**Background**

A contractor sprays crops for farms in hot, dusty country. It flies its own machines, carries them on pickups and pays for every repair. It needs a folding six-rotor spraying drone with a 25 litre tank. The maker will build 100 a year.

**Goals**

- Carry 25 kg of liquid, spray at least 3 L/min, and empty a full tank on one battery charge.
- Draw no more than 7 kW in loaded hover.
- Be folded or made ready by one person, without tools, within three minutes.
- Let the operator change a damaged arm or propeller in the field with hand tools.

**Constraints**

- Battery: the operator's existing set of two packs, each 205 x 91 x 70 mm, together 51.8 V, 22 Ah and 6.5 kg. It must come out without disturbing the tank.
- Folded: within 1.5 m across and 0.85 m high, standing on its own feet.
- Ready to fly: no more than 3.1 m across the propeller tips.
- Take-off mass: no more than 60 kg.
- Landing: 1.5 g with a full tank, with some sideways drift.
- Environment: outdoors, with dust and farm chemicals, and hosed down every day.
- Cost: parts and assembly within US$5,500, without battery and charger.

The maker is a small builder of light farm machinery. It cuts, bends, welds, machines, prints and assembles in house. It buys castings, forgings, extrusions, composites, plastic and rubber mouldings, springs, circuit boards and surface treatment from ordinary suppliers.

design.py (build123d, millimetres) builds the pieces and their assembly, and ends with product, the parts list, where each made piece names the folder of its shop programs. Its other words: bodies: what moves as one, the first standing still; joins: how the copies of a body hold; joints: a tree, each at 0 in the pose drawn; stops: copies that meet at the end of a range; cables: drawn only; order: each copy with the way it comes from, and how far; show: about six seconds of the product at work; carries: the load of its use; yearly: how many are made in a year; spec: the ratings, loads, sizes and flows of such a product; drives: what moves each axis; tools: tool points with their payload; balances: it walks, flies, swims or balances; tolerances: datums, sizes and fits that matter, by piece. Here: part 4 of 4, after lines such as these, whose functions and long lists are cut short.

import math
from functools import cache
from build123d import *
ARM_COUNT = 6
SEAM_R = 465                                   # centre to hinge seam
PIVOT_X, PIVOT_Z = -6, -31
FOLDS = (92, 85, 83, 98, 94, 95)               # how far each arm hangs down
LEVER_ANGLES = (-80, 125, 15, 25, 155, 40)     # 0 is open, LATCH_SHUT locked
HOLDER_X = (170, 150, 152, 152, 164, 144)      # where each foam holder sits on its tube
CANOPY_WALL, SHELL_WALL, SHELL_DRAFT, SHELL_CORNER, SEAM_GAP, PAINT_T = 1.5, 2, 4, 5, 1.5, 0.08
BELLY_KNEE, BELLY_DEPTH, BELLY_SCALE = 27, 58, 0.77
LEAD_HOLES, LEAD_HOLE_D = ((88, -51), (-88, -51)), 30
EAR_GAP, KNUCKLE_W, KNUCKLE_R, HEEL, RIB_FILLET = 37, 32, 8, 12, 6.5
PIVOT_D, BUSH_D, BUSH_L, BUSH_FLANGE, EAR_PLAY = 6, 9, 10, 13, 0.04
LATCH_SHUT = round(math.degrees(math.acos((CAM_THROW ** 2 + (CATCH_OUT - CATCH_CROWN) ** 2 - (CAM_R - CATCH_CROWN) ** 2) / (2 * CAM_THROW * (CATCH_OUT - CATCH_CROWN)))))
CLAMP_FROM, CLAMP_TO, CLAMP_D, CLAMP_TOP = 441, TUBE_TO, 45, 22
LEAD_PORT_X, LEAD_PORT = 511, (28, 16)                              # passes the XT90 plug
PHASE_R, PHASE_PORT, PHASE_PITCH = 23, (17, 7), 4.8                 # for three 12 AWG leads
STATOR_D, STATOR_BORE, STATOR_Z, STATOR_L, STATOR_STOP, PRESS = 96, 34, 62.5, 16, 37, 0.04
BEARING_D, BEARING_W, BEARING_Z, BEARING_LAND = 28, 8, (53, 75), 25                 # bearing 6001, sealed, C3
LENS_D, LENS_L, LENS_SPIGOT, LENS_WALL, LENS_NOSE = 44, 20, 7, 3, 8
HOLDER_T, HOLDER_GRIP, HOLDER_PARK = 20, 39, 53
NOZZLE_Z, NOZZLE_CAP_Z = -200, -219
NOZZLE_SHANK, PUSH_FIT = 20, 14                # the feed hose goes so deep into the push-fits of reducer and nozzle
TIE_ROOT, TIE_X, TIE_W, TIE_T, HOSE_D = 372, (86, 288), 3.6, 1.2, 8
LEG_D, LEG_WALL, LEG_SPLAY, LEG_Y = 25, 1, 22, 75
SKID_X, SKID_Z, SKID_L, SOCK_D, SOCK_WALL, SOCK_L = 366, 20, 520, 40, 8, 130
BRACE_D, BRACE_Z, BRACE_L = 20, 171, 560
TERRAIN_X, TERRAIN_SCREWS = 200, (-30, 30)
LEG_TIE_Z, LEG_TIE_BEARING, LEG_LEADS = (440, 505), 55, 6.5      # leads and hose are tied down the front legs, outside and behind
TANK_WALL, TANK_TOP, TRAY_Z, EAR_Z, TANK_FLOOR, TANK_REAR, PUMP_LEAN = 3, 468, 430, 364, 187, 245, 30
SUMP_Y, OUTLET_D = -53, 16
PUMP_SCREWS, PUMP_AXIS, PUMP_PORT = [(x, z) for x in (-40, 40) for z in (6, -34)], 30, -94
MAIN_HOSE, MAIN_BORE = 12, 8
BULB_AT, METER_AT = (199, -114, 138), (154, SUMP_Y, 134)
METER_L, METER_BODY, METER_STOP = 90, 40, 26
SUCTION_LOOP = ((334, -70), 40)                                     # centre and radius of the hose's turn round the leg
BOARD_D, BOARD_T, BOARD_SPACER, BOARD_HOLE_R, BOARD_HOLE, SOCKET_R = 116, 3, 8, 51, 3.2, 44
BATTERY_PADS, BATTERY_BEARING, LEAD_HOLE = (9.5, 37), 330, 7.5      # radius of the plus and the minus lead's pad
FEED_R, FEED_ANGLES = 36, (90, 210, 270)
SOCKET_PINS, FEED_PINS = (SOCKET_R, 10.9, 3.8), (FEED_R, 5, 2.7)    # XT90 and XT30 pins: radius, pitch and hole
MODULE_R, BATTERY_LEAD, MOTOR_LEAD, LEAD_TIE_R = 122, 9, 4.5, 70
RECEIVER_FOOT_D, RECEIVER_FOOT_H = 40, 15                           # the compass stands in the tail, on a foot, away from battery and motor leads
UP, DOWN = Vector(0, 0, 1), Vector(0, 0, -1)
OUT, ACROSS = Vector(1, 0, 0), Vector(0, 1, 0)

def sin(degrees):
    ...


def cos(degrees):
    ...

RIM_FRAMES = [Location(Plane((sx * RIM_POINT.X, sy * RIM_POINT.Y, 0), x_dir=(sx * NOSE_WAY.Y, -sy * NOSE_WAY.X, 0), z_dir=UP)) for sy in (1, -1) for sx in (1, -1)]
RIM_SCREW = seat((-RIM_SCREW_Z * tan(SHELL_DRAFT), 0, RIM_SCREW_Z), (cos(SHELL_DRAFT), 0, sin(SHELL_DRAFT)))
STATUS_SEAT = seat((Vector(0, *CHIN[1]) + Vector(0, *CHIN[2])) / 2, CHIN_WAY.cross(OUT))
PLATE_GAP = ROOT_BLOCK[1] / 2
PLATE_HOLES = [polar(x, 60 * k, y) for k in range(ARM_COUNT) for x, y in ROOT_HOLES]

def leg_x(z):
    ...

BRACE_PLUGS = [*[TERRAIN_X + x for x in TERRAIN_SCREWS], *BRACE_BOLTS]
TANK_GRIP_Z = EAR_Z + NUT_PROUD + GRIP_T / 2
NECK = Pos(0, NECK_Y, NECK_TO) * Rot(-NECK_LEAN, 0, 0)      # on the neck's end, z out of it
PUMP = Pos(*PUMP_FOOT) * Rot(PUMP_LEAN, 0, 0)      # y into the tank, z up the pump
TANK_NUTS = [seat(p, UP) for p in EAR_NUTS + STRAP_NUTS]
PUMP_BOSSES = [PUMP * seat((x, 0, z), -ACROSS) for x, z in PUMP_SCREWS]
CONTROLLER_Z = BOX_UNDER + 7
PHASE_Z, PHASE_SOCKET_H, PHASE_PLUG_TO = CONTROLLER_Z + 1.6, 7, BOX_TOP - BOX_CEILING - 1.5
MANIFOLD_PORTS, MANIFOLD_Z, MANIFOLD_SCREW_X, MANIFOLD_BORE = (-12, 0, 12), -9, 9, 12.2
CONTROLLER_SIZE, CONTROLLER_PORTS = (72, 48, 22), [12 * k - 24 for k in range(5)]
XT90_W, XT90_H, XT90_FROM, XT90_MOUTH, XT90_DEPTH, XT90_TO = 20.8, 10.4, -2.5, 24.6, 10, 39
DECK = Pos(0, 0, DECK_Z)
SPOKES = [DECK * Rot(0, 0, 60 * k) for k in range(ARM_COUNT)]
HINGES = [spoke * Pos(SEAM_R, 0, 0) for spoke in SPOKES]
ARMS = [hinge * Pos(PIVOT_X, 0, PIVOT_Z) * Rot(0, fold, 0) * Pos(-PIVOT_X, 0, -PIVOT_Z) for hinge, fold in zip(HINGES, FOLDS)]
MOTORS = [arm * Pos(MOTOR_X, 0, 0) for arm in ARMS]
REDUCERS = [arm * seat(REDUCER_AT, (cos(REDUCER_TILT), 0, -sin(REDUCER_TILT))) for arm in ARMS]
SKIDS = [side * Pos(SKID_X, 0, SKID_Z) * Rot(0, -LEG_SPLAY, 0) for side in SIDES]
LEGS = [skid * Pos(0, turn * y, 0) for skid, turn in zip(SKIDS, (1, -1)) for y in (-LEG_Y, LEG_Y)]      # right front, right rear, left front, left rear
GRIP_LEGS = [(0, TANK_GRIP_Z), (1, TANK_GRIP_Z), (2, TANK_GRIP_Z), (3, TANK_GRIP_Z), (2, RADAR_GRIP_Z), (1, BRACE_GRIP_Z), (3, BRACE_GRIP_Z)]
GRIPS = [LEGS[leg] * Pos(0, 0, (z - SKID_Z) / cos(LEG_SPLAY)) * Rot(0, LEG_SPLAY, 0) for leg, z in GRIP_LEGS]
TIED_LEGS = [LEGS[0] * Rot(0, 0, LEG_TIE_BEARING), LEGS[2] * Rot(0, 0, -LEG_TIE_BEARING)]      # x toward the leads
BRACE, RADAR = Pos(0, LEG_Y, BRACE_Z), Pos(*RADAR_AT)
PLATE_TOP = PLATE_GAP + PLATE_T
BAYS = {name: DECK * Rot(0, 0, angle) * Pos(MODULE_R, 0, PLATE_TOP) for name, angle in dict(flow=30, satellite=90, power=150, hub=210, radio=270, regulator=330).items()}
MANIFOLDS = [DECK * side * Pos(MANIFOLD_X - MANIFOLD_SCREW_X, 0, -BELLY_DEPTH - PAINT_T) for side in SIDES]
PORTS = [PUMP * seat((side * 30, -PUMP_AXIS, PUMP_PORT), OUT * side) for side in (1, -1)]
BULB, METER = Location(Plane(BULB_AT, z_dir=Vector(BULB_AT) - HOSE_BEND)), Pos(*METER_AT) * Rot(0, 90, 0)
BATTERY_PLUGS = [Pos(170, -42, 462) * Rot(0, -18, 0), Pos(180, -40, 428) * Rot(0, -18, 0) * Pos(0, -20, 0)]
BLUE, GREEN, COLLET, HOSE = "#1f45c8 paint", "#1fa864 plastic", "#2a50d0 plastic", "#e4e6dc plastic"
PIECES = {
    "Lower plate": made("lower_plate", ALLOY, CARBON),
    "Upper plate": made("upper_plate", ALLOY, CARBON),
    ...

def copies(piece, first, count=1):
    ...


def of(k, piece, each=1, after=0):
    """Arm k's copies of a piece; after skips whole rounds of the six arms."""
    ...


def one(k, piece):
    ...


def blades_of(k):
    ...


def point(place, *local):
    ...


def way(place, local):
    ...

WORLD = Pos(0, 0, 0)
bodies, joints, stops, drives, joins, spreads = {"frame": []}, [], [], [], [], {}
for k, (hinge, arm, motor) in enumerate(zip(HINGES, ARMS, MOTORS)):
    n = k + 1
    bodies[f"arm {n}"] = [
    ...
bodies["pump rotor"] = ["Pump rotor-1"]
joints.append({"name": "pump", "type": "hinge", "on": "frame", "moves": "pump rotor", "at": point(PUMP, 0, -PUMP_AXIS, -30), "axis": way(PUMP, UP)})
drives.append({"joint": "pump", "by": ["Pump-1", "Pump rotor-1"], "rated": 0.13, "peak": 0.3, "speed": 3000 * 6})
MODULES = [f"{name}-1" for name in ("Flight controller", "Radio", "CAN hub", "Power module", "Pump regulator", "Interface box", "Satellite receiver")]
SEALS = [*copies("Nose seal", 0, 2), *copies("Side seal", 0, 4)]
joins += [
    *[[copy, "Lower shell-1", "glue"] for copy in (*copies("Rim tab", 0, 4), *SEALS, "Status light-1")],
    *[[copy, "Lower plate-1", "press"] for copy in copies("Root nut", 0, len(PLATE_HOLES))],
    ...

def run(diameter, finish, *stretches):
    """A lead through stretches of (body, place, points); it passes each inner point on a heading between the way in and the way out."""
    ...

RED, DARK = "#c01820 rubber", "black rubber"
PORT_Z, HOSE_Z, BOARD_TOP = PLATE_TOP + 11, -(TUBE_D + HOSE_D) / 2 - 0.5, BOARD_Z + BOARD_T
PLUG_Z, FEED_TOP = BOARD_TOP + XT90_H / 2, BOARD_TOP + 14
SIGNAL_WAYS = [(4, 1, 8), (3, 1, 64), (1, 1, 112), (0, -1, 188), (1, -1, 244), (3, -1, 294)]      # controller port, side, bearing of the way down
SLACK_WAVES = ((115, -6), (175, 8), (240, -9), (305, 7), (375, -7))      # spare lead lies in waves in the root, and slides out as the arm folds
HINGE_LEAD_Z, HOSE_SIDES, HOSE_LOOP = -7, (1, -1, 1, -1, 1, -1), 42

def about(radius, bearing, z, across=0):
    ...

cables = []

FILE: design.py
for k, (spoke, arm, motor) in enumerate(zip(SPOKES, ARMS, MOTORS)):
    body = f"arm {k + 1}"

    def through_arm(y, lift):
        z, rise = HINGE_LEAD_Z + lift, LEAD_PORT_X - lift
        return (("frame", spoke, [*[(x, y, height + lift) for x, height in SLACK_WAVES], (SEAM_R - 24, y, z), (SEAM_R - 8, y, z)]),
                (body, arm, [(8, y, z), (24, y, z), (rise - 60, y, z), (rise - 26, y, z), (rise - 7, y, z + 8), (rise, y, CLAMP_TOP), (rise, y, CONTROLLER_Z)]))
    # Plus is the XT90's pin 2, on the clockwise side of its arm seen from above
    for side, colour in ((-1, RED), (1, DARK)):
        cables.append(run(MOTOR_LEAD, colour, ("frame", spoke, [(SOCKET_R + XT90_TO + x, side * SOCKET_PINS[1] / 2, PLUG_Z) for x in (0, 8)]), *through_arm(side * 3, 0)))
    port, side, bearing = SIGNAL_WAYS[k]
    x = CONTROLLER_PORTS[port]
    turning = [(x + math.copysign(10, x), side * 38, PORT_Z), (x + math.copysign(24, x), side * 30, PORT_Z - 2)] if k % 3 == 0 else []
    cables.append(run(2.5, DARK, ("frame", DECK, [(x, side * 19, PORT_Z), (x, side * 29, PORT_Z), *turning, about(58, bearing, PLATE_TOP - 1), about(72, (bearing + 60 * k) / 2, 10), about(92, 60 * k, 3)]), *through_arm(0, 5)))
    for y in (-PHASE_PITCH, 0, PHASE_PITCH):
        cables.append(run(MOTOR_LEAD, DARK, (body, motor, [(-PHASE_R, y, PHASE_PLUG_TO), (-PHASE_R, y, STATOR_Z)])))
    cables.append(run(1.5, DARK, (body, arm, [(LEAD_PORT_X + 7, 0, CONTROLLER_Z), (LEAD_PORT_X + 7, 0, 14), (LEAD_PORT_X + 9.5, 0, 4), (CLAMP_TO - LENS_SPIGOT, 0, 0)])))
    side, bank = HOSE_SIDES[k], MANIFOLDS[2 <= k <= 4]
    slant = (0, 1, -1, 0, 1, -1)[k]
    leaving = [(20, slant * 12, MANIFOLD_Z), (56, slant * 14, MANIFOLD_Z - 1)] + ([(112, slant * 46, -14), (116, slant * 110, -8)] if slant else [])
    # The hose loops out through the pivot's axis, so that the fold leaves its length as it is
    cables.append(run(HOSE_D, HOSE, ("frame", bank, leaving),
                      ("frame", spoke, [(255, 0 if not slant else (-22 if slant > 0 else 22), -42), (TIE_ROOT - 30, 0, HOSE_Z - 2), (TIE_ROOT, 0, HOSE_Z), (TIE_ROOT + 8, side, HOSE_Z - 1.5), (SEAM_R + PIVOT_X, side * HOSE_LOOP, PIVOT_Z)]),
                      (body, arm, [(TIE_X[0] - 16, side * 5, HOSE_Z - 3.5), (TIE_X[0], 0, HOSE_Z), (TIE_X[0] + 30, 0, HOSE_Z), (TIE_X[1] - 30, 0, HOSE_Z), (TIE_X[1], 0, HOSE_Z), (TIE_X[1] + 50, 0, HOSE_Z - 4)]),
                      (body, REDUCERS[k], [(0, 0, -40), (0, 0, -22), (0, 0, PUSH_FIT - 15)])))

LEAD_X, LEAD_Y = LEAD_HOLES[0]
LEAD_R, LEAD_ARCH = math.hypot(LEAD_X, LEAD_Y), PLATE_GAP - BATTERY_LEAD / 2 - BOARD_TOP - 0.3


def arch(start, way, across):
    """A quarter turn of a battery lead, between the board's level and the upper plate."""
    return [about(start + way * LEAD_ARCH * (1 - cos(angle)), BATTERY_BEARING, BOARD_TOP + LEAD_ARCH * sin(angle), across * (sin(angle) ** 2 if way > 0 else 1)) for angle in (0, 10, 45, 85, 90)[::way]]


for side, colour, radius, place in zip((1, -1), (RED, DARK), BATTERY_PADS, BATTERY_PLUGS):
    across = side * (BATTERY_LEAD / 2 + 0.2)
    cables.append(run(BATTERY_LEAD, colour, ("frame", DECK, [*arch(radius, 1, across), *arch(LEAD_R + 2, -1, across), about(LEAD_R + 2, BATTERY_BEARING, -BELLY_DEPTH, across), about(LEAD_R + 26, BATTERY_BEARING + 6, -100, across)]),
                      ("frame", place, [(0, 0, 40), (0, 0, 6), (0, 0, -20)])))


def on_deck(diameter, *points):
    return run(diameter, DARK, ("frame", DECK, points))


def socket_of(bay, half_length, across, height):
    """Two points that lead into a module's socket."""
    return [point(DECK.inverse() * BAYS[bay], x, across, height / 2) for x in (-half_length - 6, 5 - half_length)]


def tied(leg, out, across):
    """A stretch through both ties of a front leg, downward."""
    return "frame", TIED_LEGS[leg], [(out, across, (z - SKID_Z) / cos(LEG_SPLAY) + step) for z in reversed(LEG_TIE_Z) for step in (6, -6)]


def down_left_leg(side, to_z):
    return [("frame", DECK, [(-LEAD_X, LEAD_Y - 5 * side, -PLATE_GAP), (-LEAD_X, LEAD_Y - 5 * side, -BELLY_DEPTH - 4)]), ("frame", WORLD, [(-130 - 2 * side, -42 - 6 * side, 556)]),
            *([("frame", WORLD, [(-166, -54, 542)])] if side > 0 else []), tied(1, 12.5, 6.8 * side),
            ("frame", WORLD, [(-leg_x(385) - 10 - 8 * side, -LEG_Y + 25, 385), (-leg_x(to_z) - 4 * side, -LEG_Y + 24, to_z)])]


def from_bay(bay, half_length, across, height, *onward):
    return ("frame", DECK, [*reversed(socket_of(bay, half_length, across, height)), *onward])


def down_right_hole(across):
    return [about(LEAD_R - 8, BATTERY_BEARING, z, across) for z in (-PLATE_GAP, -BELLY_DEPTH - 4)]


cables += [
    on_deck(4, about(FEED_R, 90, FEED_TOP), about(FEED_R + 0.5, 90.5, 6), about(47, 106, 17), about(58, 126, 28), *socket_of("power", 27, -6, 13)),
    on_deck(4, about(FEED_R, 210, FEED_TOP), about(FEED_R + 0.5, 210.5, 6), about(47, 224, 17), about(62, 230, 27), *socket_of("hub", 30, 24, 15)),
    on_deck(4, about(FEED_R, 270, FEED_TOP), about(FEED_R + 0.5, 270.5, 6), about(47, 286, 17), about(58, 305, 28), *socket_of("regulator", 31, -12, 16)),
    on_deck(3, (-31, 12, PORT_Z), (-44, 13, PORT_Z), *socket_of("power", 27, 6, 13)),
    on_deck(3, (-31, -12, PORT_Z), (-46, -12, PORT_Z), *socket_of("hub", 30, -12, 15)),
    on_deck(3, (0, -19, PORT_Z), (0, -40, PORT_Z), *socket_of("radio", 30, 6, 16)),
    run(3, DARK, from_bay("hub", 30, -24, 15, about(74, 192, 37), about(64, 207, 42), about(60, 232, 42), about(68, 256, 37), *socket_of("radio", 30, -6, 16))),
    on_deck(3, (0, 19, PORT_Z), (0, 50, PORT_Z), (0, MODULE_R - 29.5, PLATE_TOP + RECEIVER_FOOT_H + 5)),
    on_deck(2.5, (24, -19, PORT_Z), (24, -27, PORT_Z), (36, -36, PORT_Z + 2), (62, -30, PORT_Z + 3), *socket_of("regulator", 31, 12, 16)),
    on_deck(2.5, (-24, 19, PORT_Z), (-24, 27, PORT_Z), (-14, 44, PORT_Z + 6), (24, 50, PORT_Z + 7), *socket_of("flow", 21, 6, 11)),
    run(2.5, DARK, ("frame", DECK, [(-24, -19, PORT_Z + 1), (-24, -30, PORT_Z + 2), (-24, -52, 32), (-20, -70, 20), (-8, -90, 6), (0, -105, -6), (0, -116, -22), (0, -128, -33), (0, -144, -35)]), ("frame", DECK * STATUS_SEAT, [(0, 0, -SHELL_WALL - 7)])),
    run(3.5, DARK, from_bay("hub", 30, 12, 15, about(71, 226, 25), about(69, 224, 8)), *down_left_leg(1, 270), ("frame", RADAR, [(0, 44, 30), (70, 30, 6), (82, 0, 0), (64, -8.5, 0)])),
    run(3.5, DARK, from_bay("hub", 30, 0, 15, about(72, 203, 30), about(63, 193, 19), about(68, 193, 2)), *down_left_leg(-1, 300), ("frame", WORLD, [(-240, 20, 220), (-160, 56, 172), (100, 58, 160), (TERRAIN_X - 70, LEG_Y - 6, 153), (TERRAIN_X - 50, LEG_Y, 153)])),
    run(4, DARK, from_bay("regulator", 31, 0, 16, about(70, 336, 31), about(61, 347, 20), about(66, 349, 3), about(84, 338, -7), *down_right_hole(3)),
        ("frame", WORLD, [(132, -50, 558)]), tied(0, 15.2, 1.3),
        ("frame", WORLD, [(228, -52, 384), (238, -52, 335), (220, -76, 294), (180, -134, 262), (120, -176, 246), (50, -194, 250)]),
        ("frame", PUMP, [(18, -PUMP_AXIS, 15), (5, -PUMP_AXIS, 10), (0, -PUMP_AXIS, 0)])),
    run(2.5, DARK, from_bay("flow", 21, -6, 11, about(78, 18, 28), about(68, 6, 16), about(74, 350, 3), about(86, 340, -8), *down_right_hole(7)),
        ("frame", WORLD, [(134, -44, 560), (166, -55, 540)]), tied(0, 15.2, -2),
        ("frame", WORLD, [(234, -53, 384), (leg_x(300) - 2, -50, 300), (246, -50, 245), (190, SUMP_Y, 180), (METER_AT[0] + 4, SUMP_Y, METER_AT[2] + 30), (METER_AT[0], SUMP_Y, METER_AT[2] + 17)])),
    run(MAIN_HOSE, HOSE, ("frame", METER, [(0, 0, METER_STOP), (0, 0, 60), (0, 0, 90)]),
        ("frame", Pos(*SUCTION_LOOP[0], METER_AT[2]), [about(SUCTION_LOOP[1], bearing, 0) for bearing in range(95, -86, -45)]), ("frame", BULB, [(0, 0, 90), (0, 0, 74), (0, 0, 44)])),
    run(MAIN_HOSE, HOSE, ("frame", MANIFOLDS[1], [(-3, 20, MANIFOLD_Z), (-3, 34, MANIFOLD_Z)]), ("frame", WORLD, [(-68, -63, 579), (-99, -70, 569), (-130, -53, 559), (-162, -51, 540)]), tied(1, (LEG_D + MAIN_HOSE) / 2 + 0.5, 0),
        ("frame", WORLD, [(-234, -44, 385), (-244, -32, 310), (-212, -34, 226), (-156, -60, 172), (-134, -100, 154), (-104, -128, 149)]), ("frame", PORTS[1], [(0, 0, 40), (0, 0, 14)])),
    run(MAIN_HOSE, HOSE, ("frame", MANIFOLDS[1], [(-3, -20, MANIFOLD_Z), (-3, -32, MANIFOLD_Z), (-3, -44, MANIFOLD_Z)]), ("frame", DECK, [(-30, 78, -68), (30, 78, -68)]), ("frame", MANIFOLDS[0], [(-3, 44, MANIFOLD_Z), (-3, 32, MANIFOLD_Z), (-3, 20, MANIFOLD_Z)]))]


# ---- Order of assembly

def put(names, place=None, coming=None, travel=40):
    step = {"put": [names] if isinstance(names, str) else list(names)}
    return step | {"from": way(place, coming), "travel": travel} if place else step


def group(name, steps, place, coming, travel):
    return [{"group": name, "steps": steps}, put("@" + name, place, coming, travel)]


def motor_steps(k):
    at, outer, inner = MOTORS[k], of(k, "Bearing outer ring", 2), of(k, "Bearing inner ring", 2)
    rotor = [put(one(k, "Motor bell")), put(one(k, "Motor shaft"), at, UP, 50), put(one(k, "Motor rotor"), at, DOWN)]
    return [put(one(k, "Motor base")), put([outer[0], inner[0]], at, DOWN), put(one(k, "Bearing spacer"), at, UP), put(one(k, "Bearing spring"), at, UP),
            put([outer[1], inner[1]], at, UP), put(one(k, "Motor stator"), at, UP), put(one(k, "Shaft shim"), at, UP),
            *group(f"bell {k + 1}", rotor, at, UP, 60), put(one(k, "Shaft washer"), at, DOWN), put(one(k, "Shaft screw, thread lock"), at, DOWN),
            put(one(k, "Controller box"), at, DOWN), put(of(k, "Motor screw, thread lock", 4), at, DOWN), put(one(k, "Phase grommet"), at, DOWN), put(one(k, "Phase plug"), at, DOWN)]


def arm_steps(k):
    at = ARMS[k]
    lamp = [put(one(k, "Light lens")), put(one(k, "Navigation light"), at, -OUT)]
    nozzle_set = [one(k, piece) for piece in ("Nozzle body", "Nozzle cap", "Nozzle tip", "Valve cap")]
    return [put(one(k, "Moving hinge")), *[put(copy, at, ACROSS * side) for copy, side in zip(of(k, "Pivot bush", 2), (-1, 1))], put(one(k, "Latch plunger"), at, UP),
            put(one(k, "Arm tube"), at, OUT, 60), put(of(k, "Hinge screw, thread lock", 2, 1) + of(k, "Locating screw, thread lock", 1, 1), at, UP),
            put(one(k, "Pod clamp"), at, OUT, 110), *[put(copy, at, ACROSS * side) for copy, side in zip(of(k, "Pod locating screw, thread lock", 2), (-1, 1))],
            put(of(k, "Pod clamp screw, thread lock", 3), at, ACROSS), *group(f"lamp {k + 1}", lamp, at, OUT, 20),
            put(one(k, "Controller plate"), at, UP), put(of(k, "Pad screw, thread lock", 4), at, UP), put(one(k, "Lead grommet"), at, UP), put(one(k, "Speed controller"), at, UP),
            *group(f"motor {k + 1}", motor_steps(k), at, UP, 40), put(of(k, "Box screw, thread lock", 6), at, DOWN),
            put(one(k, "Wand mount"), at, DOWN), put(of(k, "Mount screw, thread lock", 2), at, DOWN, 60), put(one(k, "Wand"), at, DOWN, 50),
            {"put": [one(k, "Feed hose")], "in_place": "threaded"}, put(one(k, "Wand clamp"), at, DOWN), put(nozzle_set, at, DOWN),
            put([one(k, piece) for piece in ("Hose reducer", "Reducer collet", "Feed collet")], REDUCERS[k], DOWN, 22),
            put(one(k, "Propeller hub"), at, UP), put(of(k, "Hub screw, thread lock", 4), at, UP), put(of(k, "Blade friction ring", 2), at, UP), put(of(k, "Blade sleeve", 2), at, UP),
            put(of(k, "Friction washer", 2), at, UP), put(blades_of(k), at, UP), put(of(k, "Friction washer", 2, 1), at, UP), put(one(k, "Hub bar"), at, UP), put(of(k, "Blade bolt, thread lock", 2), at, UP),
            {"put": [one(k, "Blade holder")], "path": [way(at, OUT * (HOLDER_PARK - HOLDER_X[k])), way(at, ACROSS * 100)]}]


def root_steps(k):
    return [put(one(k, "Arm root")), put(of(k, "Root insert", 2), SPOKES[k], -OUT, 100), put(one(k, "Root collar"), SPOKES[k], OUT, 290)]


def leg_bolt_steps(n, end):
    return [put(one(2 * n + end, "Leg bolt"), LEGS[n], -ACROSS, 50), put(one(2 * n + end, "Leg nut"), LEGS[n], ACROSS, 20)]


def leg_steps(n):
    """A leg slides up through its clamp on the tank into its socket."""
    return [put(one(n, "Leg"), LEGS[n], DOWN, 330), *leg_bolt_steps(n, 1)]


shell_steps = [put("Lower shell-1"), put(SEALS, WORLD, UP), *[put(one(n, "Rim tab"), frame, -OUT) for n, frame in enumerate(RIM_FRAMES)], put("Status light-1", STATUS_SEAT, DOWN),
               put(copies("Frame grommet", 2, 2), WORLD, UP), put(copies("Manifold", 0, 2), WORLD, DOWN), put(copies("Manifold screw", 0, 4), WORLD, UP), put("Manifold plug-1", WORLD, -ACROSS, 20)]
pump_steps = [put(["Pump-1", "Pump rotor-1"]), *[put([one(n, "Pump fitting"), one(n, "Fitting collet")], port, UP) for n, port in enumerate(PORTS)]]
tank_steps = [put("Tank-1"), put(copies("Tank nut", 0, len(TANK_NUTS)), WORLD, UP), put(copies("Pump boss", 0, len(PUMP_BOSSES)), PUMP, -ACROSS),
              put("Tank outlet-1", WORLD, DOWN), put("Filler ring-1", NECK, UP), put("Tank cap-1", NECK, UP),
              put(copies("Tray strap", 0, 2), WORLD, UP, 60), put("Cross strap-1", WORLD, UP, 120), put(copies("Tank fitting screw, thread lock", 0, 2), WORLD, UP),
              put(copies("Leg clamp", 0, 4), WORLD, UP), put(copies("Tank screw, thread lock", 0, 4), WORLD, UP),
              *group("pump", pump_steps, PUMP, -ACROSS, 30), put(copies("Tank fitting screw, thread lock", 2, 4), PUMP, -ACROSS)]
radar_steps = [put("Radar bracket-1"), put(["Forward radar-1", "Radar window-1"], WORLD, -ACROSS), put(copies("Radar screw", 0, 4), WORLD, -ACROSS), put(copies("Radar nut", 0, 4), WORLD, ACROSS)]
brace_steps = [put("Cross brace-1"), *[put(one(n, "Brace plug"), WORLD, OUT * math.copysign(1, x), round(BRACE_L / 2 - abs(x)) + 20) for n, x in enumerate(BRACE_PLUGS)],
               put("Terrain radar-1", WORLD, DOWN), put(copies("Terrain radar screw", 0, 2), WORLD, UP)]
board_steps = [put("Power board-1"), put(copies("Motor socket", 0, 6), WORLD, UP), put(copies("Feed socket", 0, 3), WORLD, UP), put(copies("Feed plug", 0, 3), WORLD, UP)]
order = [
    put("Lower plate-1"), put(copies("Root nut", 0, len(PLATE_HOLES)), WORLD, DOWN),
    put(copies("Frame grommet", 0, 2), WORLD, UP), put(copies("Shell spacer", 0, 4), WORLD, DOWN), put(copies("Shell screw, nylon patch", 0, 4), WORLD, UP),
    put(copies("Board spacer", 0, 3), WORLD, UP), put(copies("Board screw, thread lock", 0, 3), WORLD, DOWN), *group("board", board_steps, WORLD, UP, 40), put(copies("Board screw, thread lock", 3, 3), WORLD, UP),
    *[step for k in range(ARM_COUNT) for step in group(f"root {k + 1}", root_steps(k), WORLD, UP, 60)],
    *group("shell", shell_steps, WORLD, DOWN, 80), put(copies("Shell screw, nylon patch", 4, 4), WORLD, DOWN),
    *[put(one(n, "Leg socket"), place, DOWN, 60) for n, place in enumerate(LEGS)], put(copies("Socket screw, thread lock", 0, 16), WORLD, UP, 60),
    put("Upper plate-1", WORLD, UP), put(copies("Root screw, thread lock", 0, len(PLATE_HOLES)), WORLD, UP, 65), put(MODULES, WORLD, UP),
    *leg_steps(2), *group("tank", tank_steps, LEGS[2], DOWN, 460), put(["Battery plus plug-1", "Battery minus plug-1"], WORLD, OUT, 150), *[step for n in (0, 1, 3) for step in leg_steps(n)],
    *[put(one(n, "Leg clamp"), LEGS[leg_number], DOWN, round(z / cos(LEG_SPLAY))) for n, (leg_number, z) in enumerate(GRIP_LEGS) if z != TANK_GRIP_Z],
    *[put(one(n, "Leg clamp screw, thread lock"), place, ACROSS, 20) for n, place in enumerate(GRIPS)],
    *group("radar", radar_steps, WORLD, DOWN, 40), put("Bracket bolt-1", WORLD, DOWN, 70), *group("brace", brace_steps, WORLD, DOWN, 40), put(copies("Brace bolt", 0, 2), WORLD, DOWN, 45), put(copies("Clamp nut", 0, 3), WORLD, UP, 15),
    *[step for n, place in enumerate(LEGS) for step in (put(one(n, "Skid tee"), place, DOWN, 60), *leg_bolt_steps(n, 0))],
    *[step for n, place in enumerate(SKIDS) for step in (put(one(n, "Skid"), place, ACROSS, 400), put(of(n, "Skid bolt", 2), place, OUT, 50), put(of(n, "Skid nut", 2), place, -OUT, 20),
                                                         *[put(copy, place, ACROSS * side, 140) for copy, side in zip(of(n, "Skid sleeve", 2), (-1, 1))])],
    put("Outlet hose-1", WORLD, OUT, 30), put(["Flow meter-1", *copies("Meter fitting", 0, 2), *copies("Meter collet", 0, 2)], WORLD, OUT, 30), put("Pump hose-1", WORLD, OUT, 30),
    *group("bulb", [put("Priming bulb-1"), *[put(copy, BULB, UP * side) for copy, side in zip(copies("Bulb clamp", 0, 2), (-1, 1))]], BULB, UP, 35)]
for k, hinge in enumerate(HINGES):
    # An arm's plug goes ahead of it through hinge and root, and is pushed home through the window in the upper plate
    order += [put(one(k, "Fixed hinge"), hinge, OUT, 60), put(of(k, "Hinge screw, thread lock", 2) + of(k, "Locating screw, thread lock"), hinge, UP), put(one(k, "Motor plug"), hinge, OUT, 420),
              *group(f"arm {k + 1}", arm_steps(k), hinge, OUT, 400), put(one(k, "Pivot washer"), hinge, ACROSS), put(one(k, "Pivot bolt"), hinge, ACROSS, 65), put(one(k, "Pivot nut"), hinge, -ACROSS)]
order += [put(copies("Latch lever", 0, 6), WORLD, UP), put(copies("Latch washer", 0, 6), WORLD, UP), put(copies("Latch screw, thread lock", 0, 6), WORLD, UP),
          {"put": [*copies("Cable tie", 0, 18), *copies("Right leg tie", 0, 2), *copies("Left leg tie", 0, 2), "Lead tie-1"], "in_place": "tied"},
          put("Canopy-1", WORLD, UP, 60), *[put(one(n, "Rim screw"), frame * RIM_SCREW, UP) for n, frame in enumerate(RIM_FRAMES)]]

NUMBERS = range(1, ARM_COUNT + 1)
show = [
    {"move": {f"latch {n}": -LEVER_ANGLES[n - 1] for n in NUMBERS}, "seconds": 0.5},
    {"move": {f"fold {n}": -FOLDS[n - 1] for n in NUMBERS}, "seconds": 1.6},
    {"move": {f"latch {n}": LATCH_SHUT - LEVER_ANGLES[n - 1] for n in NUMBERS} | {f"holder {n}.slide": HOLDER_PARK - HOLDER_X[n - 1] for n in NUMBERS}, "seconds": 0.6},
    {"move": {f"holder {n}.turn": 180 for n in NUMBERS}, "seconds": 0.5},
    {"move": spreads, "seconds": 0.9},
    {"move": {f"rotor {n}": 1080 * (-1) ** n for n in NUMBERS} | {"pump": 1080}, "seconds": 2.4, "steady": True}]

product = {
    "name": "Folding agricultural spraying hexacopter drone, 25 L", "yearly": 100, "pieces": PIECES,
    "bodies": bodies, "joins": joins, "joints": joints, "stops": stops, "drives": drives, "cables": cables, "order": order, "show": show, "balances": True,
    "tools": [{"on": "Tank-1", "at": [0, 0, 330], "payload_kg": 25}],
    "carries": [{"on": ["Tank-1"], "newtons": 310}],
    "tolerances": {
        "Fixed hinge": {"general": "ISO 2768-fK", "features": [{"at": [PIVOT_X + 4.5, side * EAR_GAP / 2, PIVOT_Z], "place": EAR_PLAY / 2} for side in (-1, 1)]},
        "Moving hinge": {"general": "ISO 2768-fK", "features": [{"at": [PIVOT_X - 6, side * KNUCKLE_W / 2, PIVOT_Z], "place": EAR_PLAY / 2} for side in (-1, 1)]},
        "Latch lever": {"general": "ISO 2768-fK"},
        "Motor base": {"general": "ISO 2768-fK", "features": [{"at": [0, 0, z + BEARING_W / 2], "size": "JS7"} for z in BEARING_Z]}},
    "spec": {"grams": 20700, "volts": 51.8, "watts": 7000, "use": "vehicle, outdoor", "rpm": 2800, "flows": [
        {"of": "water", "bar": 0, "in": [0, SUMP_Y, TANK_FLOOR + 8], "out": point(METER, 0, 0, 40), "bore": 7},
        {"of": "water", "bar": 3.5, "in": point(REDUCERS[0], 0, 0, -12), "out": point(MOTORS[0], 0, 0, NOZZLE_CAP_Z - 25), "bore": 1.5}]},
}
